We hire out and sell rehabilitation equipment to clinics and to patients at home. Our customers need an ankle passive motion trainer: a floor-standing machine that moves a seated patient's foot slowly after injury or surgery, while the patient does nothing. It must move the foot up and down, and roll the sole inward and outward about the joint's own axis. One machine serves left and right feet and many patients in turn, so therapists must refit it without tools and wipe it clean.

Patient or therapist sets the limits from the chair and can stop the machine there at once. If power fails, the foot must stay where it is. Sessions run for hours each day, indoors. One person carries the machine and stands it before an ordinary chair.

The maker is a small equipment firm with machining, sheet metal, welding, printing and assembly of its own, and regular suppliers of castings, mouldings, forgings, springs, gears, textiles, electronics and coatings.

| Need | Target or limit |
|---|---|
| Number | 200 a year |
| Foot from neutral | at least 30° up, 40° down |
| Sole rolled | at least 25° each way |
| Full speed | 150°/min |
| Torque, up and down | 20 N m running, stand 50 N m peak |
| Torque, roll | 10 N m running, stand 20 N m peak |
| Carried | 3 kg foot, 200 N on the calf |
| Ankle joint | 60–90 mm over the sole, 55–75 mm ahead of the heel |
| Calf | level to 30° down; its support's knee end within 50 mm of a 450 mm seat |
| Base on the floor | 850 × 450 mm |
| Width overall | 550 mm |
| Mass | 14 kg |
| Gaps closed by powered parts | 25 mm for fingers, 50 mm for toes (ISO 13854) |
| Electrical | 230 V, 50 W, IP20, IEC 60601-1 |

# The design

I start with the forces. A peak of 50 N m at the ankle is 385 N at the ball of the foot, 130 mm ahead of the joint. The calf adds 200 N. In the lowest setting, calf, frame, drives and foot together ask about 90 N m of whatever holds the height: 200 N × 0.19 m from the calf, the rest from roughly 10.6 kg of foot end.

**What moves and what lies still**

I could drive the whole lower leg, but only the ankle needs exercise. So the calf lies still in a sling, and a yoke swings the foot about an axis through the ankle. Two 4 mm plate arms, 306 mm between pivots, carry the calf frame over a base of 22 mm tube.

A friction gas spring alone would be the simplest height setting. At the lowest setting the spring I can fit acts about 107 mm from the pivot, so (255 + 100) N × 0.107 m gives 38 N m, against 90. Sprung 8 mm pins therefore hold the arms in one of four holes, 22° apart. If one pin took everything at its 32.5 mm radius, it would see 2.8 kN, or 56 MPa in shear. The spring only carries weight. It pushes on a 44 mm crank of the tilt hub, so it helps with both settings. A pair of serrated plates locks the tilt in 6° steps. Beside the spring, a hydraulic damper bottoms before the foot end can come too low, and bears the load there. A plain telescopic stay would do that too, but with a leg in the sling and both pins pulled, the spring falls 52 N m short and the foot end would drop. On the same 0.107 m that is 490 N, which the damper gives at 20 mm/s. So the arms sink at about 11° a second, two seconds from hole to hole.

**Slow, strong and safe without power**

Full speed is 0.42 rpm. A 3000 rpm motor with a 120:1 gearhead is still sixty times too fast. A second spur or belt stage would leave only the friction of motor and gearhead to hold the foot, so it would need a brake. A single-start worm on a 60-tooth wheel gives the missing 60:1, and its 3.6° lead angle locks it. At the motor, 0.035 N m × 7200 × 0.65 × 0.35 gives 57 N m.

At 50 N m the wheel's teeth carry 1.33 kN on a 37.6 mm radius. That force is the worm's thrust, so two angular contact bearings take it, one each way, and a loose tongue keeps it out of the gearhead. The output shaft runs in two 6003 bearings. Its 13 mm square has about 110 MPa in torsion, which C45 takes. An 8 mm dowel in the wheel meets the ends of a slot in the lid, so each axis has a hard stop whatever the electronics do.

Both axes use the same gear case, covers, motor and worm set; only lid and shaft differ. That makes 400 cases and cover pairs a year. The cases are milled, which suits their bored seats. The covers are moulded in ABS with 1.5° of draft.

**Rolling the sole, not twisting the leg**

The second drive fits best beyond the sole, square to the yoke. If I put the footplate straight on its shaft, the shaft stands almost square to the sole; it would twist the foot about the shin and hardly roll it. A drive on the true joint line would hang a housing of 265 × 125 × 60 mm under the heel, where the floor is nearest.

So I separate hinge and drive. The footplate hangs on a crank whose journal lies behind the heel, on a line 42° over the sole. Two bevel sectors of 60 mm pitch radius bring the motion across the 54° between the axes, 1:1. A stroke of 40° rolls the sole by asin(sin 40° × cos 42°) = 28.5°. The toes also turn in and out by about 26°, which belongs to this joint. At 20 N m the sector teeth carry about 340 N at their mean radius. A printed guard fills both nips.

The hinge pays for it in bending. The 385 N acts 229 mm from the journal's root: 88 N m, or 113 MPa in a 19.94 mm journal. In the crank's 25 × 8 mm bar it is 385 N × 180 mm = 69 N m and 260 MPa. That calls for 7075 aluminium, hard anodised, in PTFE-lined bushes.

**One driven side**

Driving both yoke bars would need a second worm drive, running in step. I drive the near bar and let the far one idle on an acetal bush. The near bar then carries all 50 N m: 60 MPa in a 25 × 8 mm section. The torque crosses to the heel through a web milled from 50 × 50 × 10 angle, with the heel bracket welded to its edge; a gusset leads toward the near bar.

The web slides along the bars on PTFE tape to set the sole distance, and a second slide on the crank sets the heel. Cross knobs clamp both. The near knob fixes the machine's width: it needs 25 mm for fingers behind the side drive, which puts that drive's middle 254 mm out.

**Frame, skin and handset**

At 200 a year, frame plates are laser cut, tubes bent or sawn, and all welded in jigs and powder coated. The base cover is thermoformed ABS. The calf shell hangs in two 25 mm straps. Pads and shell sit on hook-and-loop tape and peel off for cleaning.

At full upward travel and roll the footplate swings out past the far side plate. The parked handset therefore hangs on a holder, 55 mm outside that plate.

**Wires and cut-offs**

Mains stays in the base box. A bought medical supply gives 24 V, and the main board's 1.5 A fuse limits the load to 36 W. Both drive cables leave through one plug and run up to a clip on the near arm in one wrap, with loops of slack at each joint. The handset has its own smaller plug.

Its stop button carries the relay's coil current, so pressing it or unplugging the handset cuts both motors. Worm friction varies, so each machine's torque limits are trimmed on a gauge. The controller reverses at running torque, and separate comparators cut off a quarter above it. I fit no slip clutch.

**Putting it together**

The welded base takes its electrics first, then arms, calf frame and struts. Each drive is built on the bench: wheel in from the side, worm screwed through it from the end. The carriage, with crank and foot drive on it, then slides onto the bars. For service, three screws open a drive's outer half; the sensor board and its plugs lie behind it.

**Check against the brief**

- Number: not costed. The moulds for the drive covers and the handset are what 200 a year has to justify.
- Foot up and down: met, 40° and 50°. Roll: met, 28.5° each way.
- Speed: met at the motor's rated speed, 150°/min about each axis.
- Running torques: to be tested. The flexion motor has ample margin, but hinge friction may take about 2 of the 10 N m on the roll axis. The roll motor has torque to spare, so its limits must be trimmed with the gauge on the footplate, past the hinge.
- Peak torques: to be tested. At 8 mm thick, the heel bracket's weld would have an estimated 120 MPa at 50 N m, with corner spots of 160 to 180 against about 170 allowed, so a jam at the peak would leave no margin. Web and bracket are therefore 10 mm thick at the weld, which brings 180 MPa down to 180 × (8/10)² = 115 for a little more weight. The 25 N m cut-off halves this, but its lag may let a hard jam reach about 40 N m.
- Foot and calf loads: to be tested. The height pins have ample margin, but the arms, tilt lock, damper, straps and base still need a load test.
- Ankle joint: met, about 55 to 96 mm over the sole at every heel setting, and about 55 to 83 mm ahead of the heel at every sole setting.
- Calf: met. Between level and 30° down, steps of 6° or less keep the support's knee end within 41 mm of the seat.
- Base: met, 752 × 396 mm. Width: met, 495 mm with the handset parked.
- Mass: I budgeted 11 kg; my tally by assemblies is nearer 12.7. That leaves 1.3 kg under the 14, with skirt and pin switches still to come, which is too little to call it met on a rough tally. Every part has to be added up, and the machine weighed.
- Gaps: missed in places. By layout the foot drive clears the floor by at least 56 mm and the base tube by 34 at every locked setting. But the footplate passes the web at 21 mm, the heel bracket at 12 and the nip guard at 4. A folding skirt behind the footplate must keep fingers out of all three; its fit at full roll and every slide setting has to be tried. The height pins must also be in before the drives run, so each needs a switch in the relay's coil line. Where it sits, so that only a pin right through its arm closes it, and how its wires reach the base box have yet to be worked out.
- Electrical: 36 W behind the fuse leaves room under 50 W. IP20 and IEC 60601-1 are to be tested.
- Hours of use each day: not shown. The buyer has yet to be asked for a life in hours. Wear of worm wheels, hinge bushes and motor brushes, and fatigue in the heel bracket's weld, must then be worked out for it.
- Refitting and cleaning: knobs, lever, pins and buckles need no tools, and the pads' vinyl face wipes clean. The fabric straps don't, and must change to coated webbing.

The model that follows still lacks the skirt and the pin switches. Someone could be hurt without either of them, so both hold up its release.

design.py (build123d, millimetres) builds the pieces and their assembly, and ends with product, the parts list, where each made piece names the folder of its shop programs. Its other words: bodies: what moves as one, the first standing still; joins: how the copies of a body hold; joints: a tree, each at 0 in the pose drawn; after: joints that move first; holds_by: the pair that keeps a setting, or hand, or load; stops: copies that meet at the end of a range; loops: pins that close a linkage; couples: gears, screws, belts and cables; cables: drawn only; order: each copy with the way it comes from, and how far; show: about six seconds of the product at work; carries: the load of its use; yearly: how many are made in a year; spec: the ratings, loads, sizes and flows of such a product; drives: what moves each axis; tools: tool points with their payload. Part 1 of 5:

FILE: design.py
"""Two-axis ankle passive motion trainer: base, lift arms, calf frame, two like worm drives, yoke, heel hinge and footplate."""
import functools
import math

from build123d import *


# ---- Shop standards
PITCH = {3: 0.5, 4: 0.7, 5: 0.8, 6: 1.0, 8: 1.25, 10: 1.5}
CLEAR = {3: 3.4, 4: 4.5, 5: 5.5, 6: 6.6, 8: 9}
SUNK_HEAD = 2.24  # ISO 10642 head across, in screw diameters
LEAD_IN, M4_WASHER = 0.5, (4.3, 9, 0.8)
SEAT_OVER, WORM_SEAT_OVER = 0.003, (0.005, -0.006)  # a bearing seat's radius over nominal: k5; on the worm m5 at the motor's end and g6 at the far one
PLATE = 4  # all frame plates
DOWEL_D, DOWEL_FIT = 5, 0.02  # reamed so much under size to hold a dowel, and over size to slip on it
DRAFT = 1.5

# ---- Base: x from the lift pivot toward the toes, z from the floor
TUBE_D, TUBE_Z = 22, 17
LOOP_WALL, CROSS_WALL = 1.2, 1.5
LOOP_HALF, LOOP_REAR, LOOP_CORNER, LOOP_FRONT_HALF, LOOP_SLANT, LOOP_BEND = 181, -83, 535, 84, 60, 44
FOOT_X, FOOT_D = (-74, 493), 18
TAPPING_PILOT = 2.7  # for 3.5 tapping screws
CROSS_X, CROSS_HALF = 36, 176
PAN_T, PAN_TAB_HALF, PAN_TAB_TOP = 1.2, 32, 30
PAN_Z = TUBE_Z - TUBE_D / 2 - PAN_T
PAN_LOOP_SCREWS = [(-20, -LOOP_HALF), (-20, LOOP_HALF)]
PAN_CROSS_SCREWS = [(CROSS_X, -72), (CROSS_X, 72)]
HOOD_FRONT, HOOD_REAR, HOOD_SHOULDER_X, HOOD_HALF, HOOD_REAR_HALF = 67, -150, -100, 198, 70
HOOD_BOTTOM, HOOD_TOP, HOOD_WALL, HOOD_ROUND, HOOD_DRAFT = 5, 70, 2.5, 34, 3
HOOD_TOP_SCREWS, HOOD_REAR_SCREW_Y, HOOD_REAR_SCREW_UP = [(50, -60), (50, 60)], (-18, 18), 15
FRONT_X, FRONT_T, FRONT_FLANGE, FRONT_FLANGE_HALF = 62, 1.5, 22, 80
SOCKET_Z, DRIVE_SOCKET_Y, HANDSET_SOCKET_Y, INLET_Y = 47, -140, 78, 136
DRIVE_SOCKET_D, HANDSET_SOCKET_D, LOOM_D = 16, 12, 11  # neither plug enters the other's socket
INLET_CUTOUT, INLET_SHROUD, INLET_SHROUD_X, PLUG_GRIP = (47, 27.5), (24.4, 16.4, 18), 8, 0.04  # snap-in IEC 60320 C14 module
CLINCH_HOLE = 4.2  # for M3 clinch nuts and standoffs
SUPPLY_AT, SUPPLY_SIZE, SUPPLY_HOLES = (-45, 85), (52, 109, 33), (33, 80)
MAIN_BOARD_AT, MAIN_BOARD_SIZE, MAIN_BOARD_HOLES, STANDOFF = (-45, -75), (90, 120), (80, 110), 8
GUARD_X, GUARD_Y, GUARD_FRONT_END, GUARD_TOP, GUARD_FOOT = (-82, -2), (30, 150), 110, 67, 11
PROP_FLATS, PROP_LENGTH, PROP_HOLE = 8, 60, 11
SLOT_SEAL_T, SLOT_SEAL_LAP, SLOT_SEAL_GRIP = 1.5, 5, 0.2
PAN_EARTH, FRAME_EARTH, LOCK_WASHER_T = (8, 150), (18, 52), 1
BOARD_T = 1.6
MAIN_PLUGS = {"supply": (-22, 51), "handset": (20, 51), "flexion": (20, -51), "inversion": (-20, -51)}

# ---- Lift
PIVOT_Z, LIFT_ANGLE, LIFT_RANGE = 101, 30, (-23, 45)
ARM_LENGTH, ARM_HALF_WIDTH, ARM_Y = 306, 18, 99
BRACKET_Y, BRACKET_NECK, BRACKET_CROWN = 104.5, 10, 22
BRACKET_WINDOW_AT, BRACKET_WINDOW = (39, -52), (30, 32, 6)  # under the base cover
PIVOT_D, BUSH_D, BUSH_FLANGE_D, BUSH_FLANGE = 12, 16, 22, 1
BRONZE_GRIP, ACETAL_GRIP = 0.05, 0.08  # interference of the bushes
INDEX_R, INDEX_ANGLE, INDEX_STEP, INDEX_HOLES, INDEX_D, INDEX_HOLE_D, INDEX_PULL = 32.5, 73, 22, 5, 8, 8.2, 7
INDEX_BOSS_D, INDEX_BOSS_LENGTH, INDEX_THREAD, INDEX_HEXAGON = 28, 14, 16, 20
TIE_TUBE_AT, TIE_TUBE_D, CROSS_ROD_AT, CROSS_ROD_D = (48, 0), 10, (329, -17), 12
CROSS_ROD_WALL = 2
PEG_R, PEG_ANGLE, PEG_D = 53, -12, 8
STRUT_Y, STRUT_FOOT = 47, (104, 26)
STRUT_D, STRUT_BODY, STRUT_ROD_D, STRUT_EYE, STRUT_NECK, STRUT_SHOULDER, STRUT_HOLE = 19, 210, 8, 8, 16, 10, 8.1
STRUT_HEAD, HUB_LUG_KNEE, HUB_LUG_W, HUB_LUG_T = (36, -25), (14, -35), 15, 8  # in the calf frame
GAS_SPAN, GAS_ROD = (236, 396), 206
LUG_Y = STRUT_Y - STRUT_SHOULDER / 2 - PLATE
LUG_TONGUE_TOP = 40
CLIP_AT, CLIP_T = (282, 5), 2

# ---- Calf frame: along the side plates and square to them, from the tilt axis
# At its lowest the foot drive leaves 25 for a finger at the base tube and 50 for toes at the floor, as ISO 13854 asks.
CALF_SLOPE, TILT_RANGE, TILT_STEP = 20, (-20, 43), 6
LOW_TILT = 33  # the least tilt in the lowest index hole
HUB_D, HUB_BORE, HUB_NEAR, LOCK_D, LOCK_T, LOCK_SCREW_R = 16, 8, -95.5, 40, 8, 15
LOCK_DOWEL_ANGLE, LOCK_DOWEL, LOCK_SPRINGS = 45, 10, (10.2, 20, 4.8)
HUB_FAR = ARM_Y - 2 * LOCK_T
STUD_IN, TILT_PIN, IDLER_PIN = 14, (8, 14), (10, 16)  # the pins as shoulder and thread
HUB_LOCK_TURN = 4 * TILT_STEP  # keeps the screws of the hub's lock plate clear of its lugs
LEVER_WASHER_T, LEVER_HUB, LEVER_BACK = 2, 22, 360
RAIL_Y, RAIL_KNEE, RAIL_END, RAIL_TOP, RAIL_BOTTOM = 116, -268, 80, 144, 108
KNEE_BOW_AT, KNEE_BOW_D, KNEE_BOW_BOTTOM, KNEE_BOW_TOP, BOW_BEND = -253, 10, 34, 126, 18
ANKLE_BOW_D, ANKLE_BOW_FLAT, ANKLE_BOW_KNEE, ANKLE_BOW_TOP, ANKLE_BOW_BEND = 16, 48, 96, 136, 28
SPINE_D, SPINE_OVERHANG = 10, 7
ANKLE_BOW_WALL, LIGHT_WALL = 2, 1.5
SHELL_R, SHELL_T, SHELL_AXIS, SHELL_KNEE, SHELL_LENGTH, SHELL_CUFF, SHELL_WRAP, CALF_PAD_T = 72, 2, 148, -214, 200, 14, (95, 48), 8
SEAM_AT, SEAM_LEAN, SEAM_W, SEAM_T = 73, 27, 6, 0.8
STRAP_T, CALF_STRAP_W, CALF_STRAP_AT, STRAP_TAILS = 1.5, 25, (-201, -67), (38, 52)
BUCKLE_W, BUCKLE_H, BUCKLE_T, BUCKLE_BACK, BUCKLE_SCREWS = 31, 36, 11, 4.5, (118, 134)
BUCKLE_BEVEL, BUCKLE_RIM, BUCKLE_PIN_D = (12, 3.5), 1.5, 4
RING_WIRE, RING_DROP = 3, 28
STRAP_TAPE_T, PAD_TAPE_T, PAD_TAPE_W, SHELL_TAPE_WRAP = RING_WIRE, 1.5, 50, 24  # hook-and-loop tapes, both halves closed
ANKLE = (131, 135)
RAIL_WINDOW = [(20, 133, 5), (20, 118, 5), (44, 110, 10), (78, 110, 10), (108, 120, 5), (108, 133, 5)]  # in the far plate, behind the handset
RAIL_SLOT = (90, 12)  # in the far plate, between the buckles
OUTRIGGER_T, OUTRIGGER_TAB, IDLER_HOLE = 8, 18, 10.1

# ---- Drive: X from the neck to the head, Y toward the worm, the output toward -Z
DRIVE_SLOPE = 32
COVER_HALF, COVER_WALL, COVER_ROUND, COVER_LIP = 30, 2.4, 12, 2
COVER_CORNERS = [(-203, 78, 20), (46, 78, 36), (62, 14, 90), (41, -47, 38), (-52, -47, 24), (-78, 7, 16), (-187, 7, 22)]
COVER_SCREWS, NECK_SCREW, WELL_D, WELL_FLOOR, WELL_TAPER = [(-26, -17), (14, 21)], (-180, 56), 7.5, 2.5, 18
LABEL_AT, LABEL_SIZE, LABEL_DEPTH = (-33, 49), (106, 20), 0.8
GLAND_ANGLE, GLAND_Z, GLAND_THREAD = 32, -10, 8
MODULE, WHEEL_TEETH, WORM_PITCH_D, CENTRES, PRESSURE_ANGLE, BACKLASH = 1.25, 60, 20, 47.5, 20, 0.08
LEAD_ANGLE = math.degrees(math.asin(MODULE / WORM_PITCH_D))
WORM_LEAD = math.pi * MODULE / math.cos(math.radians(LEAD_ANGLE))
WHEEL_PITCH_R = WHEEL_TEETH * WORM_LEAD / math.pi / 2
WORM_TIP_R, WORM_ROOT_R, WORM_HALF, WORM_COLLAR_D, WORM_FILLET = 11.1, 8.4, 14, 14, 0.8
WORM_BEARING, WORM_SEAT = (10, 26, 8), 22  # angular contact bearing 7000
WORM_TAIL, WORM_TAIL_D, TONGUE_T, TONGUE_LENGTH, TONGUE_PLAY = 39, 9, 4, 7, 0.2
MOTOR_D, MOTOR_LENGTH, MOTOR_FLANGE, MOTOR_PILOT, MOTOR_SHAFT_D, MOTOR_FLAT = 32, 108, (40, 32, 4), 3, 6, 2.5
MOTOR_SCREWS = [(y, z) for y in (-16, 16) for z in (-12, 12)]
COUPLING_D, COUPLING_LENGTH, COUPLING_AT, SET_SCREWS, MOTOR_TIP = 16, 22, -44, (-7, -1), -41
SPACER_BORE, WORM_SHIM = 22, 0.5  # the shim is chosen to set the end float
WHEEL_HALF, WHEEL_HUB_D, WHEEL_HUB, WHEEL_WEB, WHEEL_RIM_R, WHEEL_OUTER_R = 6, 28, (-7, 8), 4, 32.5, 39.4
WHEEL_HOLES, WHEEL_HOLE_D, WHEEL_HOLE_R = 5, 15, 23.25
MAIN_BEARING, MAIN_SEAT, SHAFT_COLLAR_D, SHOULDER_BORE = (17, 35, 10), 9, 22, 24  # bearing 6003
HEXAGON, SQUARE, DRIVE_PLAY, MAGNET, MAGNET_CUP = 19, 13, 0.04, (6, 3), (12, 5)
SHAFT_BORE, SHAFT_SOLID, ODD_FLAT = 10, 22, 0.5  # the cut corner lies so much further out than the flats
STOP_R, STOP_ANGLE, STOP_OVER, STOP_PIN, STOP_SLOT, STOP_GRIP = 27, -70, 1, (8, 20), 9, 0.03  # the slots stop each axis 2 degrees past its range
CASE_HALF, CASE_R, POCKET_R, POCKET_Z, CASE_FACE, CASE_FILLET = 16, 42.5, 40, 11, 22, 5.5
CASE_MOTOR_X, CASE_TOE_X, WORM_BOSS_HALF, BEARING_BOSS_R, PAD_R, EAR_R = -60, 36, 16.5, 22, 5.5, 4.5
SEAL, SEAL_BOSS_R = (17, 25, 4), 16
RECESS_R, RECESS_W, CASE_RECESS, LID_RECESS = 29, 17, 1.5, (30, 178)  # the case's depth; the lid's start and sweep
WORM_BOSS_CHAMFER, WORM_BOSS_CHAMFER_FROM = 8.5, -33
LID_T, LID_STEP_R, LID_STEP_Z, LID_SCREWS = 3, 34, 7, [(39, -22), (40, 20), (-40, 20), (-39, -22)]
SENSOR_BOARD, SENSOR_ANGLE, SENSOR_PITCH, SENSOR_PLUGS = (52, 20), 135, 22, {"cable": (11.5, -9), "motor": (1, -9)}
LUG_TIP, LUG_BOTTOM, LUG_T, LUG_SCREWS = -104, -27, 10, (-79, -97)
LUG_DOWELS, LUG_DOWEL_Z, LUG_DOWEL = (-76, -98.5), -10.5, 16
CAP_D, CAP_T = 20, 3.5

# ---- Yoke: along the bars from the ankle axis
YOKE_SLOPE, SOLE_TILT = 28, 6
# As drawn the foot is 14 degrees plantarflexed. From its neutral, with the sole square to the calf, it goes 50 down and 40 up.
NEUTRAL = YOKE_SLOPE + SOLE_TILT - CALF_SLOPE
FLEXION_RANGE, INVERSION_RANGE = (NEUTRAL - 50, NEUTRAL + 40), (-40, 40)
REACH_RANGE = (-30, 15)  # the pad lies 55 to 100 under the ankle axis
BAR_W, BAR_T, BAR_LENGTH, BAR_DROP, BAR_LEAD_IN = 25, 8, 206, 8.5, 1
TICK_PITCH, TICK_LENGTH, TICK_SIZE = 5, 7, 0.3
BLOCK_FROM, BLOCK_TO, BLOCK_HALF, BLOCK_T, BLOCK_BOSS = 85, 135, 23, 18, (20, 7)
BLOCK_SCREW, BLOCK_COVER_SCREWS, SLIDE_COVER_T, LINER_T, SLIDE_PLAY = (18, 2), (-22, 2), 4, 0.5, 0.3
KNOB_AT, BAR_KNOB, HEEL_KNOB_SIZE = 113, (50, 20, 8, 15), (38, 21, 6, 70)  # across, high, thread, stud
NEAR_BAR_Y, FINGER_GAP = -160, 25  # the near knob passes a finger's gap behind the side drive
FAR_BAR_Y = RAIL_Y + PLATE + BUSH_FLANGE + 0.2 + BAR_T / 2
DRIVE_Y = NEAR_BAR_Y - BAR_T / 2 - BAR_KNOB[3] - BAR_KNOB[1] - FINGER_GAP - COVER_HALF
FOOT_DRIVE_AT = 176
WEB_T, SHELF_T, WEB_WAIST, SHELF_W, BAR_WINDOW = 10, 8, -17, 49, (BAR_T + 2, BAR_W + 2, 2.5)  # cut from angle 50 x 50 x 10, with the foot drive's seat milled down to 8
WEB_BOTTOM, SHELF_RUN_OUT = LUG_BOTTOM - SHELF_T, 20
WEB_CROWN, WEB_STEP = 10, -17

# ---- Heel hinge: Z down the line of the lower ankle joint, which rises from the heel toward the toes; X toward the foot drive
SUBTALAR_RISE = 42  # over the sole
SHAFT_ANGLE = 90 - SUBTALAR_RISE + SOLE_TILT
BEVEL_MODULE, BEVEL_TEETH, BEVEL_ROOT, BEVEL_BACKLASH, DRIVE_SECTOR_TEETH, FOOT_SECTOR_TEETH = 3, 40, 1.35, 0.25, 11, 10  # the root's depth in modules
SECTOR_R, SECTOR_T, SECTOR_BACK_CONE, SECTOR_GAP, SECTOR_HUB_R, CAP_RECESS = 62, 6, 3, 1, 15, 21
SECTOR_POCKET, SECTOR_POCKET_DEPTH, SECTOR_SQUARE_OVER = [(15, 19), (31, 32), (44, 12)], 4, 0.06
SECTOR_SEAT, SECTOR_SCREWS, SECTOR_THREAD = (39, 49.5), [(44.5, -7), (44.5, 7)], 7.5
FORK_DEPTH, FORK_PLAY, FORK_RELIEF, SECTOR_END_R = 3, 0.1, 4, 48
HINGE_BUSH, HINGE_FLANGE, JOURNAL_PLAY, JOURNAL_FILLET, HINGE_FLOAT, HINGE_CAP_D = (20, 23, 10), (30, 1.5), 0.06, 1, 0.3, 28
CRANK_FOOT_T, HINGE_HUB_R, HINGE_HUB, HINGE_PAD, HUB_RAMP = 10, 16, 21, 1, 6
HEEL_BRACKET_HALF, HEEL_BRACKET_T = 39, (10, 7)  # thick at the hub and at the elbow
GUSSET_LENGTH, GUSSET_ROOT, GUSSET_TIP, GUSSET_FILLET = 48, 18, 3, 3
NIP_GUARD_T, NIP_GUARD_FROM, NIP_GUARD_R, NIP_GUARD_PLAY, NIP_GUARD_EAR, NIP_GUARD_EAR_AT = 1.5, 44, (50, 53), 0.3, (10, 9, 2), -61

# ---- Foot: X toward the toes, Z up from the back of the sole
SOLE_AT = 101
HEEL_RANGE = (-4, 30)  # the pad lies 50 to 85 behind the ankle axis
CRANK_AT, CRANK_TIP, CRANK_HAUNCH, CRANK_FILLET, HEEL_PLAY = 108.5, 37, (99, -53.5), 8, 0.2
HEEL_STOP, STOP_TONGUE_W = 30, 18
SLIDE_SPAN, SLIDE_HALF, SLIDE_KNOB = (-45, -5), 24, (CRANK_AT + 4.5, -31)
HEEL_KNOB_LEAN = 45  # up past the sole's edge, so that the knob's grip rolls past the yoke's web with a finger's gap
STUD_SPOT_FACE, STUD_SLOT = (7, 8), (15, 8)  # across and from the ball's centre; long and wide
RIB_W, RIB_ROOT, RIB_END, RIB_TIP, RIB_ROOT_R = 8, -14, 100, 7, 7.5
SLIDE_SCREWS = [(x, side * (SLIDE_HALF - RIB_W / 2)) for x in (-9, 56) for side in (-1, 1)]
HEEL_COVER_SCREWS = [(y, side * 19) for y in (-39, -11) for side in (-1, 1)]
SOLE_T, SOLE_BEND_R, SOLE_TOE, SOLE_HEEL, SOLE_HALF, HEEL_HALF, FOOT_PAD_T = 3, 3, 163, -62, 56, 45, 12
HEEL_SLANT, HEEL_REST, HEEL_BENDS = 42, 64, (45, 42)
EAR_AT, EAR_W, EAR_TOP, EAR_HOLE, EAR_RIVETS, RIVET_HOLE = 66, 28, 27, 18, (-6, 6), 4.2
HEEL_EAR_W, HEEL_EAR_TOP, HEEL_EAR_HOLE, HEEL_EAR_RIVETS = 36, 19, 12, (-9, 9)
FOOT_STRAP_W, TOE_STRAP_LEAN, HEEL_STRAP_RISE, HEEL_RING_AT = 30, 23, 90, 27

# ---- Handset: Y up its length, Z out of its face
HANDSET_AT, HANDSET_SIZE, HANDSET_HALF, HANDSET_WALL = (69, 153), (72, 166), 13, 2.4
HANDSET_BOSSES = [(x, y) for x in (-26, 26) for y in (-64, 70)]
HANDSET_BOARD, HANDSET_BOARD_Y, HANDSET_BOARD_Z = (62, 146), 3, -3
DISPLAY_Y, DISPLAY_WINDOW, KEYPAD_Y, KEYPAD_SIZE, STOP_Y, STOP_HOLE = 44, (46, 24), -2, (50, 40), -47, 12.2
HANDSET_PLUGS, KEYPAD_SLOT = {"cord": (-21, -38), "keypad": (0, -30), "display": (0, 21), "stop": (11, -47)}, (0, -17)
CLAMP_Y, CLAMP_PITCH, CLAMP_BAR, CLAMP_RIB, CORD_SQUEEZE = -74.5, 14, (21, 7, 3), 1.5, 0.8
HOLDER_REACH = 55  # the footplate swings past the parked handset with a finger's gap
HOLDER_W, HOLDER_T, HOLDER_BEND_R, HOLDER_FOOT, HOLDER_ROUND = 40, 3, 4, (98, 115), 3
HOLDER_SCREWS, HOLDER_SCREW_Y = (-9, 9), 105
HOOK_W, HOOK_T, HOOK_GAP, HOOK_SPAN, HOOK_BRIDGE, HOOK_SCREWS, HOOK_NOTCH = 30, (4.2, 3), HOLDER_T + 0.6, (-15, 24), 5, (-10, 10), (31.5, 3)


def sin(degrees):
    return math.sin(math.radians(degrees))


def cos(degrees):
    return math.cos(math.radians(degrees))


def tan(degrees):
    return math.tan(math.radians(degrees))


def polar(r, degrees, centre=(0, 0)):
    return (centre[0] + r * cos(degrees), centre[1] + r * sin(degrees))


def grid(centre, pitch):
    """The four corners of a hole pattern."""
    return [(centre[0] + i * pitch[0] / 2, centre[1] + j * pitch[1] / 2) for i in (-1, 1) for j in (-1, 1)]


def point(frame, x=0, y=0, z=0):
    return list((frame * Pos(x, y, z)).position)


def way(frame, x=0, y=0, z=0):
    return list(((frame * Pos(x, y, z)).position - frame.position).normalized())


# ---- Frames. In those from SIDE to SIDE_DRIVE X and Y lie in the side view and Z points to the near side.
SIDE = Rot(90, 0, 0)
PIVOT = Pos(0, 0, PIVOT_Z) * SIDE
LIFT = PIVOT * Rot(0, 0, LIFT_ANGLE)
TILT = LIFT * Pos(ARM_LENGTH, 0)
CALF = TILT * Rot(0, 0, -LIFT_ANGLE - CALF_SLOPE)
YOKE = CALF * Pos(*ANKLE) * Rot(0, 0, CALF_SLOPE - YOKE_SLOPE)
SIDE_DRIVE = CALF * Pos(*ANKLE, -DRIVE_Y) * Rot(0, 0, CALF_SLOPE - DRIVE_SLOPE)
FOOT_DRIVE = YOKE * Pos(FOOT_DRIVE_AT, 0) * Rot(0, 90, 0)
SOLE_IN_YOKE = Rot(0, 0, -SOLE_TILT) * Plane((SOLE_AT, 0, 0), x_dir=(0, 1, 0), z_dir=(-1, 0, 0)).location
SOLE = YOKE * SOLE_IN_YOKE
# The foot drive's shaft and the heel hinge meet at the apex of two like pitch cones. Each sector's frame lies on its small end.
PITCH_CONE, BEVEL_R = SHAFT_ANGLE / 2, BEVEL_MODULE * BEVEL_TEETH / 2
SECTOR_AT, SECTOR_FROM_APEX = BLOCK_TO - SECTOR_GAP - SECTOR_T, BEVEL_R / tan(PITCH_CONE) - SECTOR_T
SECTOR_IN_YOKE, HINGE_IN_YOKE = (Pos(SECTOR_AT - SECTOR_FROM_APEX, 0) * Rot(0, 0, -lean) * Plane((SECTOR_FROM_APEX, 0, 0), x_dir=(0, toward, 0), z_dir=(1, 0, 0)).location for lean, toward in ((0, -1), (SHAFT_ANGLE, 1)))
HINGE = YOKE * HINGE_IN_YOKE
HANDSET = CALF * Pos(*HANDSET_AT, -RAIL_Y - PLATE - HOLDER_REACH - HANDSET_HALF) * Rot(0, 180, 0)
STRUT_PIN = Vector(STRUT_FOOT[0], 0, STRUT_FOOT[1])
OUTPUT_TURNS = (DRIVE_SLOPE - YOKE_SLOPE, 0)


def strut_reach(lift=0, tilt=0):
    """From the lower to the upper pin of the gas spring and the damper."""
    return (LIFT * Rot(0, 0, lift) * Pos(ARM_LENGTH, 0) * Rot(0, 0, tilt - LIFT_ANGLE - CALF_SLOPE) * Pos(*STRUT_HEAD)).position - STRUT_PIN


STRUT_LENGTH, STRUT_SLOPE = strut_reach().length, math.degrees(math.atan2(strut_reach().Z, strut_reach().X))


# ---- Sketch helpers
def filleted(corners, closed):
    """Lines and arcs through corners (x, y) or (x, y, radius)."""
    spots, runs = [Vector(c[0], c[1]) for c in corners], []
    for k, (corner, here) in enumerate(zip(corners, spots)):
        radius = corner[2] if len(corner) > 2 else 0
        if not radius:
            runs.append((here, None, here))
            continue
        back, on = (spots[k - 1] - here).normalized(), (spots[(k + 1) % len(spots)] - here).normalized()
        half = back.get_angle(on) / 2
        runs.append((here + back * (radius / tan(half)), here + (back + on).normalized() * (radius / sin(half) - radius), here + on * (radius / tan(half))))
    edges = []
    for k, (start, middle, end) in enumerate(runs):
        if middle is not None:
            edges.append(Edge.make_three_point_arc(start, middle, end))
        if (closed or k + 1 < len(runs)) and (runs[(k + 1) % len(runs)][0] - end).length > 1e-6:
            edges.append(Edge.make_line(end, runs[(k + 1) % len(runs)][0]))
    return Wire(edges)


def outline(corners):
    face = Face(filleted(corners, True))
    return face if face.normal_at().Z > 0 else -face


def both_sides(corners):
    """Half an outline, completed about the X axis."""
    return [*corners, *[(c[0], -c[1], *c[2:]) for c in reversed(corners)]]


def inset(face, by):
    wire = face.outer_wire().offset_2d(-by)
    return Face(wire) if Face(wire).normal_at().Z > 0 else -Face(wire)


def blended(sketch, radius):
    """The outline with the inside corners that a cutter leaves."""
    return inset(inset(sketch.faces()[0], -radius), radius)


def walk(start, heading, steps, t):
    """Places on the middle line of a strip, before and after each step (straight, turn, inside radius)."""
    here, places = Pos(*start) * Rot(0, 0, heading), []
    for straight, turn, radius in steps:
        bend = here * Pos(straight, 0)
        centre = math.copysign(radius + t / 2, turn)
        middle, after = (bend * Pos(0, centre) * Rot(0, 0, part) * Pos(0, -centre) for part in (turn / 2, turn))
        places.append((here, bend, middle, after))
        here = after
    return places


def strip(start, heading, steps, t):
    """The edge view of a bent strip."""
    places, edges = walk(start, heading, steps, t), []
    at = lambda place, side: (place * Pos(0, side * t / 2)).position
    for side in (1, -1):
        for (here, bend, middle, after), (straight, turn, _) in zip(places, steps):
            if straight:
                edges.append(Edge.make_line(at(here, side), at(bend, side)))
            if turn:
                edges.append(Edge.make_three_point_arc(at(bend, side), at(middle, side), at(after, side)))
    edges += [Edge.make_line(at(end, 1), at(end, -1)) for end in (places[0][0], places[-1][3])]
    face = Face(Wire.combine(edges)[0])
    return face if face.normal_at().Z > 0 else -face


def sector(radii, start, sweep):
    """A piece of a ring."""
    inside, outside = ([polar(r, start + sweep * k / 2) for k in range(3)] for r in radii)
    return Face(Wire([Edge.make_three_point_arc(*outside), Edge.make_line(outside[2], inside[2]), Edge.make_three_point_arc(*inside[::-1]), Edge.make_line(inside[0], outside[0])]))


def clocked(across, sides):
    """The corners of a square or hexagon with one corner cut off, so that it goes together one way only."""
    first, r, flat = 90 - 180 / sides, across / 2 / cos(180 / sides), across / 2 + ODD_FLAT
    cut = [polar((r - flat) / tan(180 / sides), first + side * 90, polar(flat, first)) for side in (-1, 1)]
    return [*cut, *[polar(r, first + 360 * k / sides) for k in range(1, sides)]]


def spun(profile):
    """The half section (radius, z) of a round piece, ready to revolve about Z."""
    return Plane.XZ * outline(profile)


def bore(*steps):
    """A stepped hole down from z = 0, as (diameter, depth) pairs from the widest on."""
    profile, z = [(0, 0)], 0
    for d, depth in steps:
        profile += [(d / 2, z), (d / 2, -depth)]
        z = -depth
    return Solid.revolve(spun([*profile, (0, z)]), 360, Axis.Z)


def tap_drill_depth(d, depth):
    return depth + 2.5 * PITCH[d]


def tapped(d, depth):
    """A blind thread with its tapping hole."""
    return bore((d, depth), (d - PITCH[d], tap_drill_depth(d, depth)))


def countersunk(d, depth):
    """A clearance hole for an ISO 10642 screw."""
    top, r = SUNK_HEAD * d / 2, CLEAR[d] / 2
    return Solid.revolve(spun([(0, 0), (top, 0), (r, r - top), (r, -depth), (0, -depth)]), 360, Axis.Z)


def mouth(d):
    """The lead-in chamfer of a bore that runs down from z = 0."""
    return Solid.make_cone(d / 2, d / 2 + LEAD_IN, LEAD_IN, Plane.XY.offset(-LEAD_IN))


def rod_path(corners, d, wall=0):
    """The section and path of a bent rod or tube."""
    path = filleted(corners, False)
    start = Plane(path @ 0, z_dir=path % 0)
    return Face(Wire.make_circle(d / 2, start), [Wire.make_circle(d / 2 - wall, start)] if wall else []), path


UNDER, ALONG_X = Rot(180, 0, 0), Rot(0, 90, 0)
ACROSS = Plane(origin=(0, 0, 0), x_dir=(0, 1, 0), z_dir=(1, 0, 0)).location
LOW = (Align.CENTER, Align.CENTER, Align.MIN)
HIGH = (Align.CENTER, Align.CENTER, Align.MAX)


# ---- Base
LOOP_FRONT = LOOP_CORNER + (LOOP_HALF - LOOP_FRONT_HALF) / tan(LOOP_SLANT)
LOOP_CORNERS = both_sides([(LOOP_REAR, -LOOP_HALF), (LOOP_CORNER, -LOOP_HALF, LOOP_BEND), (LOOP_FRONT, -LOOP_FRONT_HALF, LOOP_BEND)])
FEET = [(x, y) for x in FOOT_X for y in (-LOOP_HALF, LOOP_HALF)]


def make_base_loop():
    with BuildPart() as loop:
        sweep(*rod_path(LOOP_CORNERS, TUBE_D, LOOP_WALL))
        with Locations(*FEET, *PAN_LOOP_SCREWS):
            Cylinder(TAPPING_PILOT / 2, TUBE_D, align=HIGH, mode=Mode.SUBTRACT)
    return loop.part


def make_cross_tube():
    with BuildPart() as tube:
        with BuildSketch(Plane.XZ):
            Circle(TUBE_D / 2)
            Circle(TUBE_D / 2 - CROSS_WALL, mode=Mode.SUBTRACT)
        extrude(amount=CROSS_HALF, both=True)
        with Locations((0, -LOOP_HALF), (0, LOOP_HALF)):  # coped to the loop's legs
            Cylinder(TUBE_D / 2, 2 * TUBE_D, rotation=(0, 90, 0), mode=Mode.SUBTRACT)
        with Locations(*[(0, y) for _, y in PAN_CROSS_SCREWS]):
            Cylinder(TAPPING_PILOT / 2, TUBE_D, align=HIGH, mode=Mode.SUBTRACT)
    return tube.part


INDEX_AT, EARTH_HOLE = polar(INDEX_R, INDEX_ANGLE), (FRAME_EARTH[0], FRAME_EARTH[1] - PIVOT_Z)


def make_near_bracket():
    foot = TUBE_Z - PIVOT_Z
    with BuildPart() as bracket:
        with BuildSketch():
            add(outline([(BRACKET_NECK, foot), (FRONT_X, foot), (FRONT_X, 20, 4), (10, 60, BRACKET_CROWN), (-20, 34, 6), (-20, -18, 14), (BRACKET_NECK, -18, 2)]))
            with Locations((CROSS_X, foot)):  # saddle on the cross tube
                Circle(TUBE_D / 2, mode=Mode.SUBTRACT)
            Circle(8.4 / 2, mode=Mode.SUBTRACT)
            with Locations(INDEX_AT):
                Circle(CLEAR[INDEX_D] / 2, mode=Mode.SUBTRACT)
            with Locations(BRACKET_WINDOW_AT):
                RectangleRounded(*BRACKET_WINDOW, mode=Mode.SUBTRACT)
        extrude(amount=PLATE)
    return bracket.part


def make_far_bracket():
    """The two ends of its recess meet the far arm's peg and end the lift."""
    low, sweep_angle = LIFT_ANGLE + PEG_ANGLE + LIFT_RANGE[0], LIFT_RANGE[1] - LIFT_RANGE[0]
    with BuildPart() as bracket:
        add(make_near_bracket())
        with BuildSketch():
            with BuildLine() as track:
                CenterArc((0, 0), PEG_R, low, sweep_angle)
            SlotArc(track.line.edge(), PEG_D)
            add(sector((PEG_R, 2 * PEG_R), low, sweep_angle))
            for end in (low, low + sweep_angle):
                SlotCenterPoint(polar(PEG_R + PEG_D, end), polar(PEG_R, end), PEG_D)
        extrude(amount=PLATE, mode=Mode.SUBTRACT)
        with Locations(EARTH_HOLE):
            Hole(4 / 2)
    return bracket.part


def make_index_boss():
    r, hole = INDEX_BOSS_D / 2, INDEX_THREAD / 2
    with BuildPart() as boss:
        revolve(spun([(hole, 0), (r, 0), (r, INDEX_BOSS_LENGTH - 1.5), (r - 1.5, INDEX_BOSS_LENGTH), (hole, INDEX_BOSS_LENGTH)]), Axis.Z)
    return boss.part


def make_strut_lug():
    x, z = STRUT_FOOT
    face = FRONT_X + FRONT_T
    with BuildPart() as lug:
        with BuildSketch():
            add(outline([(CROSS_X - 17, TUBE_Z), (x - 12, TUBE_Z), (x + 2, z - 14, 10), (x + 16, z + 1, 10), (face + 6, 61, 4), (face, 61), (face, LUG_TONGUE_TOP), (CROSS_X - 17, LUG_TONGUE_TOP, 8)]))
            with Locations((CROSS_X, TUBE_Z)):
                Circle(TUBE_D / 2, mode=Mode.SUBTRACT)
            with Locations(STRUT_FOOT):
                Circle(6.2 / 2, mode=Mode.SUBTRACT)
        extrude(amount=PLATE)
    return lug.part


HOOD_CEILING = HOOD_TOP - HOOD_WALL
FRONT_BEND_Z = HOOD_CEILING - 2 * FRONT_T


def front_wall():
    """The front plate below its bend, as (y, z)."""
    half, floor, top = HOOD_HALF - HOOD_WALL - 1, PAN_Z + PAN_T + 0.5, FRONT_BEND_Z
    lean = (top - floor) * tan(HOOD_DRAFT)
    with BuildSketch() as wall:
        add(outline([(-half, floor), (half, floor), (half - lean, top, HOOD_ROUND - HOOD_WALL), (lean - half, top, HOOD_ROUND - HOOD_WALL)]))
        for side in (-1, 1):
            with Locations((side * LOOP_HALF, TUBE_Z)):
                Circle(TUBE_D / 2, mode=Mode.SUBTRACT)
                Rectangle(TUBE_D, TUBE_Z, align=(Align.CENTER, Align.MAX), mode=Mode.SUBTRACT)
            with Locations((side * (LUG_Y + PLATE / 2), 0)):
                Rectangle(PLATE + 0.4, LUG_TONGUE_TOP + 0.3, align=(Align.CENTER, Align.MIN), mode=Mode.SUBTRACT)
        for y, d in ((DRIVE_SOCKET_Y, DRIVE_SOCKET_D), (HANDSET_SOCKET_Y, HANDSET_SOCKET_D)):
            with Locations((y, SOCKET_Z)):
                Circle(d / 2 + 0.1, mode=Mode.SUBTRACT)
        with Locations((INLET_Y, SOCKET_Z)):
            Rectangle(*INLET_CUTOUT, mode=Mode.SUBTRACT)
    return wall.sketch


FRONT_FLANGE_STEPS = [(0, 90, FRONT_T), (FRONT_FLANGE - FRONT_T, 0, 0)]


def make_front_plate():
    with BuildPart() as plate:
        extrude(Plane.YZ * front_wall(), amount=FRONT_T, dir=(1, 0, 0))
        extrude(Plane.XZ * strip((FRONT_T / 2, FRONT_BEND_Z), 90, FRONT_FLANGE_STEPS, FRONT_T), amount=FRONT_FLANGE_HALF, both=True)
        with Locations(*[(x - FRONT_X, y, HOOD_CEILING) for x, y in HOOD_TOP_SCREWS]):
            Cylinder(CLINCH_HOLE / 2, FRONT_T, align=HIGH, mode=Mode.SUBTRACT)
    return plate.part


def hood_plan(front):
    return outline(both_sides([(front, HOOD_HALF), (HOOD_SHOULDER_X, HOOD_HALF, 45), (HOOD_REAR, HOOD_REAR_HALF, 120)]))


# The cover's rear wall, inside: X across, Y up the wall, Z out of it.
HOOD_REAR_WALL = Pos(HOOD_REAR + HOOD_WALL / cos(HOOD_DRAFT), 0, HOOD_BOTTOM) * Rot(0, HOOD_DRAFT, 0) * Plane(origin=(0, 0, 0), x_dir=(0, -1, 0), z_dir=(-1, 0, 0)).location
HOOD_REAR_SCREWS = [HOOD_REAR_WALL * Pos(y, HOOD_REAR_SCREW_UP) for y in HOOD_REAR_SCREW_Y]
HOOD_SCREWS = [*[Pos(*spot, HOOD_TOP) for spot in HOOD_TOP_SCREWS], *[place * Pos(0, 0, HOOD_WALL) for place in HOOD_REAR_SCREWS]]
PAN_BEND = 90 + HOOD_DRAFT
PAN_TAB_X = HOOD_REAR + (HOOD_WALL + 2 * PAN_T) / cos(HOOD_DRAFT) + (PAN_Z + 2 * PAN_T - HOOD_BOTTOM) * tan(HOOD_DRAFT)
PAN_TAB_STEPS = [(0, -PAN_BEND, PAN_T), (PAN_TAB_TOP - 2 * PAN_T, 0, 0)]
FLOOR_TOP = PAN_Z + PAN_T
# The guard's legs, each as its way along X, its outer face and its ends. The front one stops short of the mains leads.
GUARD_LEGS = [(-1, GUARD_X[0], GUARD_Y), (1, GUARD_X[1], (GUARD_Y[0], GUARD_FRONT_END))]
GUARD_STEPS = [(0, -90, PAN_T), (GUARD_TOP - FLOOR_TOP - 4 * PAN_T, 90, PAN_T), (GUARD_FOOT, 0, 0)]
GUARD_SCREWS = [(x + side * (PAN_T + GUARD_FOOT / 2), y) for side, x, ends in GUARD_LEGS for y in (ends[0] + 40, ends[1] - 10)]


def pan_floor():
    with BuildSketch() as floor:
        add(inset(hood_plan(FRONT_X + FRONT_T + HOOD_WALL + 1), HOOD_WALL + 1))
        with Locations((PAN_TAB_X, 0)):
            Rectangle(20, 2 * HOOD_HALF, align=(Align.MAX, Align.CENTER), mode=Mode.SUBTRACT)
        for spots, d in ((FEET[:2], FOOT_D + 2), (PAN_LOOP_SCREWS + PAN_CROSS_SCREWS, 4), (grid(SUPPLY_AT, SUPPLY_HOLES) + GUARD_SCREWS, CLEAR[3]), (grid(MAIN_BOARD_AT, MAIN_BOARD_HOLES), CLINCH_HOLE),
                         ([PAN_EARTH], 4), ([MAIN_BOARD_AT], CLEAR[4])):
            with Locations(*spots):
                Circle(d / 2, mode=Mode.SUBTRACT)
        with Locations((-108, 0)), GridLocations(0, 14, 1, 9):  # air slots
            SlotOverall(24, 3, mode=Mode.SUBTRACT)
    return floor.sketch


def make_base_pan():
    with BuildPart() as pan:
        extrude(pan_floor(), amount=PAN_T, dir=(0, 0, 1))
        extrude(Plane.XZ * strip((PAN_TAB_X, PAN_T / 2), 180, PAN_TAB_STEPS, PAN_T), amount=PAN_TAB_HALF, both=True)
        with Locations(*[Pos(0, 0, -PAN_Z) * place for place in HOOD_REAR_SCREWS]):
            Cylinder(CLINCH_HOLE / 2, 2 * PAN_T, align=HIGH, mode=Mode.SUBTRACT)
    return pan.part


def make_mains_guard():
    """An earthed bridge over the supply and its terminals, on which the cover bears when someone steps on it."""
    with BuildPart() as guard:
        with Locations((sum(GUARD_X) / 2, sum(GUARD_Y) / 2, GUARD_TOP)):
            Box(GUARD_X[1] - GUARD_X[0] - 4 * PAN_T, GUARD_Y[1] - GUARD_Y[0], PAN_T, align=HIGH)
        for side, x, ends in GUARD_LEGS:
            leg = strip((x - 2 * side * PAN_T, GUARD_TOP - PAN_T / 2), 90 - 90 * side, [(straight, side * turn, r) for straight, turn, r in GUARD_STEPS], PAN_T)
            extrude(Plane.XZ.offset(-ends[0]) * leg, amount=ends[1] - ends[0], dir=(0, 1, 0))
        with Locations(*[(*spot, FLOOR_TOP) for spot in GUARD_SCREWS]):
            Cylinder(CLINCH_HOLE / 2, PAN_T, align=LOW, mode=Mode.SUBTRACT)
    return guard.part


def hood_body(wall):
    """The base cover's outside, or with wall the former inside it, running on past the open front."""
    plan = hood_plan(HOOD_FRONT + 60)
    with BuildPart() as body:
        extrude(inset(plan, wall) if wall else plan, amount=HOOD_TOP - HOOD_BOTTOM - wall)
        walls = lambda: body.faces().filter_by(lambda f: abs(f.normal_at().Z) < 0.5)
        draft(walls(), Plane.XY, HOOD_DRAFT)
        fillet(body.edges().group_by(Axis.Z)[-1].sort_by(Axis.X)[:-1], HOOD_ROUND - wall)
    return body.part


BRACKET_SLOT_FROM, BRACKET_SLOT_W = 8, 6


def make_base_cover():
    with BuildPart() as cover:
        add(hood_body(0))
        add(hood_body(HOOD_WALL), mode=Mode.SUBTRACT)
        split(bisect_by=Plane.YZ.offset(HOOD_FRONT), keep=Keep.BOTTOM)
        with BuildSketch(Plane.XY.offset(HOOD_TOP - HOOD_BOTTOM)):
            with Locations(*[(HOOD_FRONT, side * (BRACKET_Y + PLATE / 2)) for side in (-1, 1)]):
                SlotOverall(2 * (HOOD_FRONT - BRACKET_SLOT_FROM + 2), BRACKET_SLOT_W)
        extrude(amount=-2 * HOOD_WALL, mode=Mode.SUBTRACT)
        with Locations(*[Pos(0, 0, -HOOD_BOTTOM) * place for place in HOOD_SCREWS]):
            add(countersunk(3, HOOD_WALL + 1), mode=Mode.SUBTRACT)
    return cover.part


def make_slot_seal():
    """It hugs a bracket and shuts the cover's slot against spills."""
    start, half, slit = BRACKET_NECK - SLOT_SEAL_LAP - 2, PLATE / 2 + SLOT_SEAL_LAP, (PLATE - SLOT_SEAL_GRIP) / 2
    with BuildPart() as seal:
        extrude(outline(both_sides([(start, half, SLOT_SEAL_LAP), (HOOD_FRONT - 2, half, 1), (HOOD_FRONT - 2, slit, 1), (BRACKET_NECK, slit)])), amount=SLOT_SEAL_T)
    return seal.part


def board(size, holes, cutouts=()):
    with BuildPart() as bare:
        with BuildSketch():
            RectangleRounded(*size, 2)
            with Locations(*holes):
                Circle(1.6, mode=Mode.SUBTRACT)
            for at, d in cutouts:
                with Locations(at):
                    Circle(d / 2, mode=Mode.SUBTRACT)
        extrude(amount=BOARD_T)
    return bare.part


def make_main_board():
    return board(MAIN_BOARD_SIZE, grid((0, 0), MAIN_BOARD_HOLES), [((0, 0), PROP_HOLE)])


# ---- Lift
# Four of the five holes are heights; the last lies beyond the lower stop.
INDEX_HOLE_SPOTS = [polar(INDEX_R, INDEX_ANGLE - LIFT_ANGLE + INDEX_STEP * (k - INDEX_HOLES // 2)) for k in range(INDEX_HOLES)]
PEG_AT, PEG_LENGTH = polar(PEG_R, PEG_ANGLE), BRACKET_Y + PLATE - ARM_Y
LOCK_SCREWS = [(ARM_LENGTH - LOCK_SCREW_R, 0), (ARM_LENGTH + LOCK_SCREW_R, 0)]
# Two dowels take each lock plate's torque. The plates face each other, so their patterns are mirrored.
ARM_DOWELS = [polar(side * LOCK_SCREW_R, LOCK_DOWEL_ANGLE, (ARM_LENGTH, 0)) for side in (-1, 1)]
HUB_SCREWS, HUB_DOWELS = ([polar(side * LOCK_SCREW_R, HUB_LOCK_TURN - angle) for side in (-1, 1)] for angle in (0, LOCK_DOWEL_ANGLE))

def arm_profile():
    w, end = ARM_HALF_WIDTH, ARM_LENGTH
    with BuildSketch() as arm:
        add(outline([(-24, -w, 17), (end - 6, -w, 20), (end + 26, -31, 11), (end + 37, -14, 11), (end + 14, w, 20), (53, w, 60), (11, 42, 40), (-6, 42, 6)]))
        Circle(BUSH_D / 2, mode=Mode.SUBTRACT)
        with Locations(*INDEX_HOLE_SPOTS):
            Circle(INDEX_HOLE_D / 2, mode=Mode.SUBTRACT)
        with Locations((end, 0)):
            Circle(PIVOT_D / 2, mode=Mode.SUBTRACT)
    return arm.sketch


def make_near_arm():
    with BuildPart() as arm:
        extrude(arm_profile(), amount=PLATE, dir=(0, 0, 1))
        with Locations(CLIP_AT):
            Hole(4 / 2)
    return arm.part


def make_far_arm():
    with BuildPart() as arm:
        extrude(arm_profile(), amount=PLATE, dir=(0, 0, 1))
        with Locations(*LOCK_SCREWS):
            Hole(CLEAR[5] / 2)
        with Locations(*ARM_DOWELS):
            Hole((DOWEL_D - DOWEL_FIT) / 2)
        with Locations(PEG_AT):
            Hole(PEG_D / 2 + 0.1)
    return arm.part


def make_lift_peg():
    with BuildPart() as peg:  # plug-welded in the far arm and ground flush
        Cylinder(PEG_D / 2, PEG_LENGTH, align=LOW)
    return peg.part


def make_tie_tube():
    with BuildPart() as tube:
        Cylinder(TIE_TUBE_D / 2, 2 * ARM_Y)
        Hole(TIE_TUBE_D / 2 - LIGHT_WALL)
    return tube.part


def make_cross_rod():
    with BuildPart() as rod:
        Cylinder(CROSS_ROD_D / 2, 2 * ARM_Y)
        Hole(CROSS_ROD_D / 2 - CROSS_ROD_WALL)
    return rod.part


# The far strut is a hydraulic damper. It bottoms at LOW_TILT in the lowest index hole, and at less tilt
# before the arms come down to that hole. So it keeps the foot drive off floor and base, and the gas spring 10 from its end.
DAMPER_SPAN = (round(strut_reach(-INDEX_STEP, LOW_TILT).length * 2) / 2, GAS_SPAN[1])


def bush_profile(length, grip):
    """A flanged bush: the flange stands on z = 0, the body runs down from it."""
    inside, outside, flange = (PIVOT_D + grip + 0.06) / 2, (BUSH_D + grip) / 2, BUSH_FLANGE_D / 2
    return [(inside, -length), (outside - LEAD_IN, -length), (outside, LEAD_IN - length), (outside, 0), (flange, 0), (flange, BUSH_FLANGE), (inside + 0.3, BUSH_FLANGE), (inside, BUSH_FLANGE - 0.3)]


def make_pivot_bush():
    with BuildPart() as bush:
        revolve(spun(bush_profile(PLATE, BRONZE_GRIP)), Axis.Z)
    return bush.part


def make_idler_bush():
    with BuildPart() as bush:
        revolve(spun(bush_profile(BAR_T, ACETAL_GRIP)), Axis.Z)
    return bush.part


PIVOT_BORE, PIVOT_THREAD = 6, 14


def make_pivot_shaft():
    with BuildPart() as shaft:
        Cylinder(PIVOT_D / 2, 2 * BRACKET_Y)
        chamfer(shaft.edges().filter_by(GeomType.CIRCLE), LEAD_IN)
        with Locations(Pos(0, 0, BRACKET_Y), UNDER * Pos(0, 0, BRACKET_Y)):
            add(tapped(8, PIVOT_THREAD), mode=Mode.SUBTRACT)
        Hole(PIVOT_BORE / 2)
    return shaft.part


# ---- Calf frame
HUB_THREAD = STUD_IN + 2.5


def make_tilt_hub():
    with BuildPart() as hub:
        with Locations((0, 0, -HUB_NEAR)):
            Cylinder(HUB_D / 2, HUB_FAR - HUB_NEAR, align=HIGH)
        chamfer(hub.edges().filter_by(GeomType.CIRCLE), LEAD_IN)
        with Locations(Pos(0, 0, -HUB_NEAR), UNDER * Pos(0, 0, HUB_FAR)):
            add(tapped(10, HUB_THREAD), mode=Mode.SUBTRACT)
        Hole(HUB_BORE / 2)
    return hub.part


LEVER_Y = ARM_Y + PLATE + LEVER_WASHER_T + LOCK_SPRINGS[2]
STUD_END = LEVER_Y + LEVER_HUB + PITCH[10] * LEVER_BACK / 360
STUD_JOURNAL = ARM_Y + PLATE - HUB_FAR - 0.5
STUD_OUT = STUD_END - HUB_FAR - STUD_JOURNAL
STUD_PROFILE = [(0, -STUD_IN), (4, -STUD_IN), (5, 1 - STUD_IN), (5, -2.5), (3.9, -2.5), (3.9, 0), (PIVOT_D / 2 - 0.05, 0), (PIVOT_D / 2 - 0.05, STUD_JOURNAL), (3.9, STUD_JOURNAL), (3.9, STUD_JOURNAL + 2.5),
                (5, STUD_JOURNAL + 2.5), (5, STUD_JOURNAL + STUD_OUT - 1), (4, STUD_JOURNAL + STUD_OUT), (0, STUD_JOURNAL + STUD_OUT)]


def make_tilt_stud():
    """It runs through the lever, and a cap on its end stops the lever while the disc springs still press."""
    with BuildPart() as stud:
        revolve(spun(STUD_PROFILE), Axis.Z)
        with Locations((0, 0, STUD_JOURNAL + STUD_OUT)):
            add(tapped(5, END_THREAD), mode=Mode.SUBTRACT)
    return stud.part


def make_tilt_quadrant():
    """The hub's flange. Its two horns meet the cross rod at the ends of the tilt."""
    rod = Vector(CROSS_ROD_AT[0] - ARM_LENGTH, CROSS_ROD_AT[1])
    angle = math.degrees(math.atan2(rod.Y, rod.X)) + LIFT_ANGLE + CALF_SLOPE
    ends, horn = (angle - TILT_RANGE[1], angle - TILT_RANGE[0]), 24
    with BuildPart() as quadrant:
        with BuildSketch():
            Circle(LOCK_D / 2 + 1.5)
            for end, side in zip(ends, (-1, 1)):
                with Locations(Rot(0, 0, end) * Pos(10, side * CROSS_ROD_D / 2)):
                    add(outline([(0, 0), (horn, 0, 2), (horn, side * 9, 3), (-4, side * 14)]))
            Circle(HUB_D / 2 + 0.1, mode=Mode.SUBTRACT)
            with Locations(*HUB_SCREWS):
                Circle(CLEAR[5] / 2, mode=Mode.SUBTRACT)
            with Locations(*HUB_DOWELS):
                Circle((DOWEL_D - DOWEL_FIT) / 2, mode=Mode.SUBTRACT)
        extrude(amount=PLATE)
    return quadrant.part


def make_hub_lug():
    """A crank on the hub for a strut's head, bent round the cross rod. Through it the gas spring carries the foot end as well as the arms."""
    with BuildPart() as lug:
        with BuildSketch():
            with BuildLine():
                FilletPolyline((0, 0), HUB_LUG_KNEE, STRUT_HEAD, radius=0.7 * HUB_LUG_W)
                offset(amount=HUB_LUG_W / 2)
            make_face()
            Circle(HUB_D / 2, mode=Mode.SUBTRACT)
            with Locations(Rot(0, 0, math.degrees(math.atan2(HUB_LUG_KNEE[1], HUB_LUG_KNEE[0])))):  # blunts the saddle's tips
                Rectangle(HUB_D / 2 + 2, HUB_D, mode=Mode.SUBTRACT)
        extrude(amount=HUB_LUG_T, dir=(0, 0, 1))
        with Locations(STRUT_HEAD):
            Hole(6 / 2)
    return lug.part


BUCKLE_HOLES = [(s, h) for s in CALF_STRAP_AT for h in BUCKLE_SCREWS]
HOLDER_HOLES = [(HANDSET_AT[0] + s, HOLDER_SCREW_Y) for s in HOLDER_SCREWS]
OUTRIGGER_X = (LUG_TIP, LUG_SCREWS[0] + 9)
RAIL_KNEE_END = [(RAIL_KNEE, RAIL_TOP, 8), (RAIL_KNEE, RAIL_BOTTOM + 8, 5), (RAIL_KNEE + 32, RAIL_BOTTOM + 8, 10), (RAIL_KNEE + 44, RAIL_BOTTOM, 10), (20, RAIL_BOTTOM, 20)]


def side_plate(toe_end):
    with BuildSketch() as plate:
        add(outline(RAIL_KNEE_END + toe_end))
        with Locations(*BUCKLE_HOLES):
            Circle(CLEAR[3] / 2, mode=Mode.SUBTRACT)
    return plate.sketch


def make_near_side_plate():
    with BuildPart() as plate:
        extrude(side_plate([(42, RAIL_BOTTOM - 8, 20), (RAIL_END, RAIL_BOTTOM - 8, 6), (RAIL_END - 2, RAIL_TOP, 20)]), amount=PLATE, dir=(0, 0, 1))
        with Locations(Pos(*ANKLE) * Rot(0, 0, CALF_SLOPE - DRIVE_SLOPE) * Pos(sum(OUTRIGGER_X) / 2, LUG_BOTTOM - OUTRIGGER_T / 2)):  # for the outrigger's tab
            Box(OUTRIGGER_TAB + 0.2, OUTRIGGER_T + 0.2, 3 * PLATE, mode=Mode.SUBTRACT)
    return plate.part


def make_far_side_plate():
    s, h = ANKLE
    with BuildPart() as plate:  # it runs on to the idler pivot
        extrude(side_plate([(42, RAIL_BOTTOM - 8, 20), (RAIL_END, RAIL_BOTTOM - 8, 20), (s + 16, h - 12, 14), (s + 16, h + 15, 14), (s - 12, h + 15, 14), (s - 24, RAIL_TOP, 14)]), amount=PLATE, dir=(0, 0, 1))
        with Locations(ANKLE):
            Hole(IDLER_HOLE / 2)
        extrude(outline(RAIL_WINDOW), amount=PLATE, mode=Mode.SUBTRACT)
        with BuildSketch(), Locations((sum(CALF_STRAP_AT) / 2, (RAIL_TOP + RAIL_BOTTOM) / 2)):
            SlotOverall(*RAIL_SLOT)
        extrude(amount=PLATE, mode=Mode.SUBTRACT)
        with Locations(*HOLDER_HOLES):
            Hole(4 / 2)
    return plate.part


KNEE_BOW_HALF = RAIL_Y + PLATE + KNEE_BOW_D / 2
KNEE_BOW_CORNERS = both_sides([(KNEE_BOW_TOP, KNEE_BOW_HALF), (KNEE_BOW_BOTTOM, KNEE_BOW_HALF, BOW_BEND)])
ANKLE_BOW_HALF, ANKLE_BOW_BOTTOM = RAIL_Y - ANKLE_BOW_D / 2, (HUB_D + ANKLE_BOW_D) / 2
ANKLE_BOW_CORNERS = both_sides([(ANKLE_BOW_TOP, ANKLE_BOW_HALF), (ANKLE_BOW_KNEE, ANKLE_BOW_HALF, ANKLE_BOW_BEND), (ANKLE_BOW_BOTTOM, ANKLE_BOW_FLAT, ANKLE_BOW_BEND)])


def make_knee_bow():
    with BuildPart() as bow:
        sweep(*rod_path(KNEE_BOW_CORNERS, KNEE_BOW_D, LIGHT_WALL))
    return bow.part


def make_ankle_bow():
    with BuildPart() as bow:
        sweep(*rod_path(ANKLE_BOW_CORNERS, ANKLE_BOW_D, ANKLE_BOW_WALL))
    return bow.part


# The spine butts against the knee bow and lies on the ankle bow.
SPINE_SPAN = math.hypot(KNEE_BOW_AT, KNEE_BOW_BOTTOM - ANKLE_BOW_BOTTOM)
SPINE_SLOPE = math.degrees(math.atan2(ANKLE_BOW_BOTTOM - KNEE_BOW_BOTTOM, -KNEE_BOW_AT) + math.asin((ANKLE_BOW_D + SPINE_D) / 2 / SPINE_SPAN))
SPINE_LENGTH = round(SPINE_SPAN + SPINE_OVERHANG - KNEE_BOW_D / 2)


def make_spine():
    with BuildPart() as spine:
        with BuildSketch():
            Circle(SPINE_D / 2)
            Circle(SPINE_D / 2 - LIGHT_WALL, mode=Mode.SUBTRACT)
        extrude(amount=SPINE_LENGTH)
    return spine.part


def make_outrigger():
    """X as in the side drive, Y across the machine from the drive's middle plane."""
    root = -DRIVE_Y - RAIL_Y - PLATE
    with BuildPart() as outrigger:
        with BuildSketch():
            add(outline([(OUTRIGGER_X[0], -CASE_HALF, 4), (OUTRIGGER_X[1], -CASE_HALF, 4), (OUTRIGGER_X[1], root), (OUTRIGGER_X[0], root)]))
            with Locations((sum(OUTRIGGER_X) / 2, root)):
                Rectangle(OUTRIGGER_TAB, 2 * PLATE)
            with Locations(*[(x, 0) for x in LUG_SCREWS]):
                Circle(CLEAR[6] / 2, mode=Mode.SUBTRACT)
            with Locations(*[(x, -LUG_DOWEL_Z) for x in LUG_DOWELS]):
                Circle((DOWEL_D + DOWEL_FIT) / 2, mode=Mode.SUBTRACT)
        extrude(amount=OUTRIGGER_T)
    return outrigger.part


def trough(radius, t):
    """A rolled sheet along Z, open toward +Y, that wraps less toward the ankle."""
    twist, reach = SHELL_WRAP[0] - SHELL_WRAP[1], radius + 20
    with BuildPart() as rolled:
        Cylinder(radius, SHELL_LENGTH, align=LOW)
        Cylinder(radius - t, SHELL_LENGTH, align=LOW, mode=Mode.SUBTRACT)
        for side in (-1, 1):
            rim = -90 + side * SHELL_WRAP[0]
            wedge = outline([polar(20, rim), polar(reach, rim), polar(2 * reach, rim + side * 70), polar(reach, rim + side * 140), polar(20, rim + side * 140), polar(30, rim + side * 70)])
            extrude(wedge, amount=SHELL_CUFF, dir=(0, 0, 1), mode=Mode.SUBTRACT)
            add(Pos(0, 0, SHELL_CUFF) * Solid.extrude_linear_with_rotation(wedge, (0, 0, 0), (0, 0, SHELL_LENGTH - SHELL_CUFF), -side * twist), mode=Mode.SUBTRACT)
    return rolled.part


def make_calf_shell():
    return trough(SHELL_R, SHELL_T)


def make_seam_tape():
    """The band that runs aslant round the shell."""
    with BuildPart() as tape:
        add(trough(SHELL_R + SEAM_T, SEAM_T))
        with Locations(Pos(0, -SHELL_R, SEAM_AT) * Rot(SEAM_LEAN, 0, 0)):
            Box(3 * SHELL_R, 3 * SHELL_R, SEAM_W, mode=Mode.INTERSECT)
    return tape.part


CALF_PAD_R, SLING_R = SHELL_R - SHELL_T - PAD_TAPE_T, SHELL_R + PAD_TAPE_T


def make_calf_pad():
    return trough(CALF_PAD_R, CALF_PAD_T)


STRAP_Y = RAIL_Y + PLATE + BUCKLE_BACK + STRAP_T / 2
RING_FOLD, EYE_ANGLE, EYE_LAP = RING_WIRE / 2, 25, STRAP_T + 0.1
EYE_SLANT = ((2 * RING_FOLD + STRAP_T) * cos(EYE_ANGLE) - EYE_LAP) / sin(EYE_ANGLE)
EYE_LENGTH = (2 * RING_FOLD + STRAP_T) * sin(EYE_ANGLE) + EYE_SLANT * cos(EYE_ANGLE)
STITCHED = 25


def eye(straight, hand):
    """The steps that fold a strap round a ring and lay it back on itself."""
    return [(straight, hand * (180 + EYE_ANGLE), RING_FOLD), (EYE_SLANT, -hand * EYE_ANGLE, RING_FOLD)]


def calf_strap_path():
    """From one ring up through its buckle, over the side plate, under the shell and out to the other ring."""
    over = (PLATE + BUCKLE_BACK) / 2
    run, rise = RAIL_Y + over, SHELL_AXIS - RAIL_TOP
    span, across = math.hypot(run, rise), SLING_R + over + STRAP_T
    dip = math.degrees(math.asin(across / span) - math.atan2(rise, run))
    free = math.sqrt(span**2 - across**2)
    near, far = (RAIL_TOP - tail for tail in STRAP_TAILS)
    first_eye = [(STITCHED, EYE_ANGLE, RING_FOLD), (EYE_SLANT, -180 - EYE_ANGLE, RING_FOLD)]
    steps = [*first_eye, (near, -90 - dip, over), (free, 2 * dip, SLING_R), (free, -90 - dip, over), *eye(far, -1), (STITCHED, 0, 0)]
    return (EYE_LAP - STRAP_Y, STRAP_TAILS[0] + EYE_LENGTH + STITCHED), -90, steps, STRAP_T


def make_calf_strap():
    with BuildPart() as strap:
        extrude(strip(*calf_strap_path()), amount=CALF_STRAP_W / 2, both=True)
    return strap.part


# ---- Drive
def worm_boss():
    with BuildSketch() as boss:
        add(outline([(CASE_MOTOR_X, CENTRES - WORM_BOSS_HALF), (CASE_TOE_X, CENTRES - WORM_BOSS_HALF), (CASE_TOE_X, CENTRES + WORM_BOSS_HALF, 3), (CASE_MOTOR_X, CENTRES + WORM_BOSS_HALF)]))
        with Locations((CASE_MOTOR_X, CENTRES)):
            Rectangle(12, MOTOR_FLANGE[0], align=(Align.MIN, Align.CENTER))
    return boss.sketch
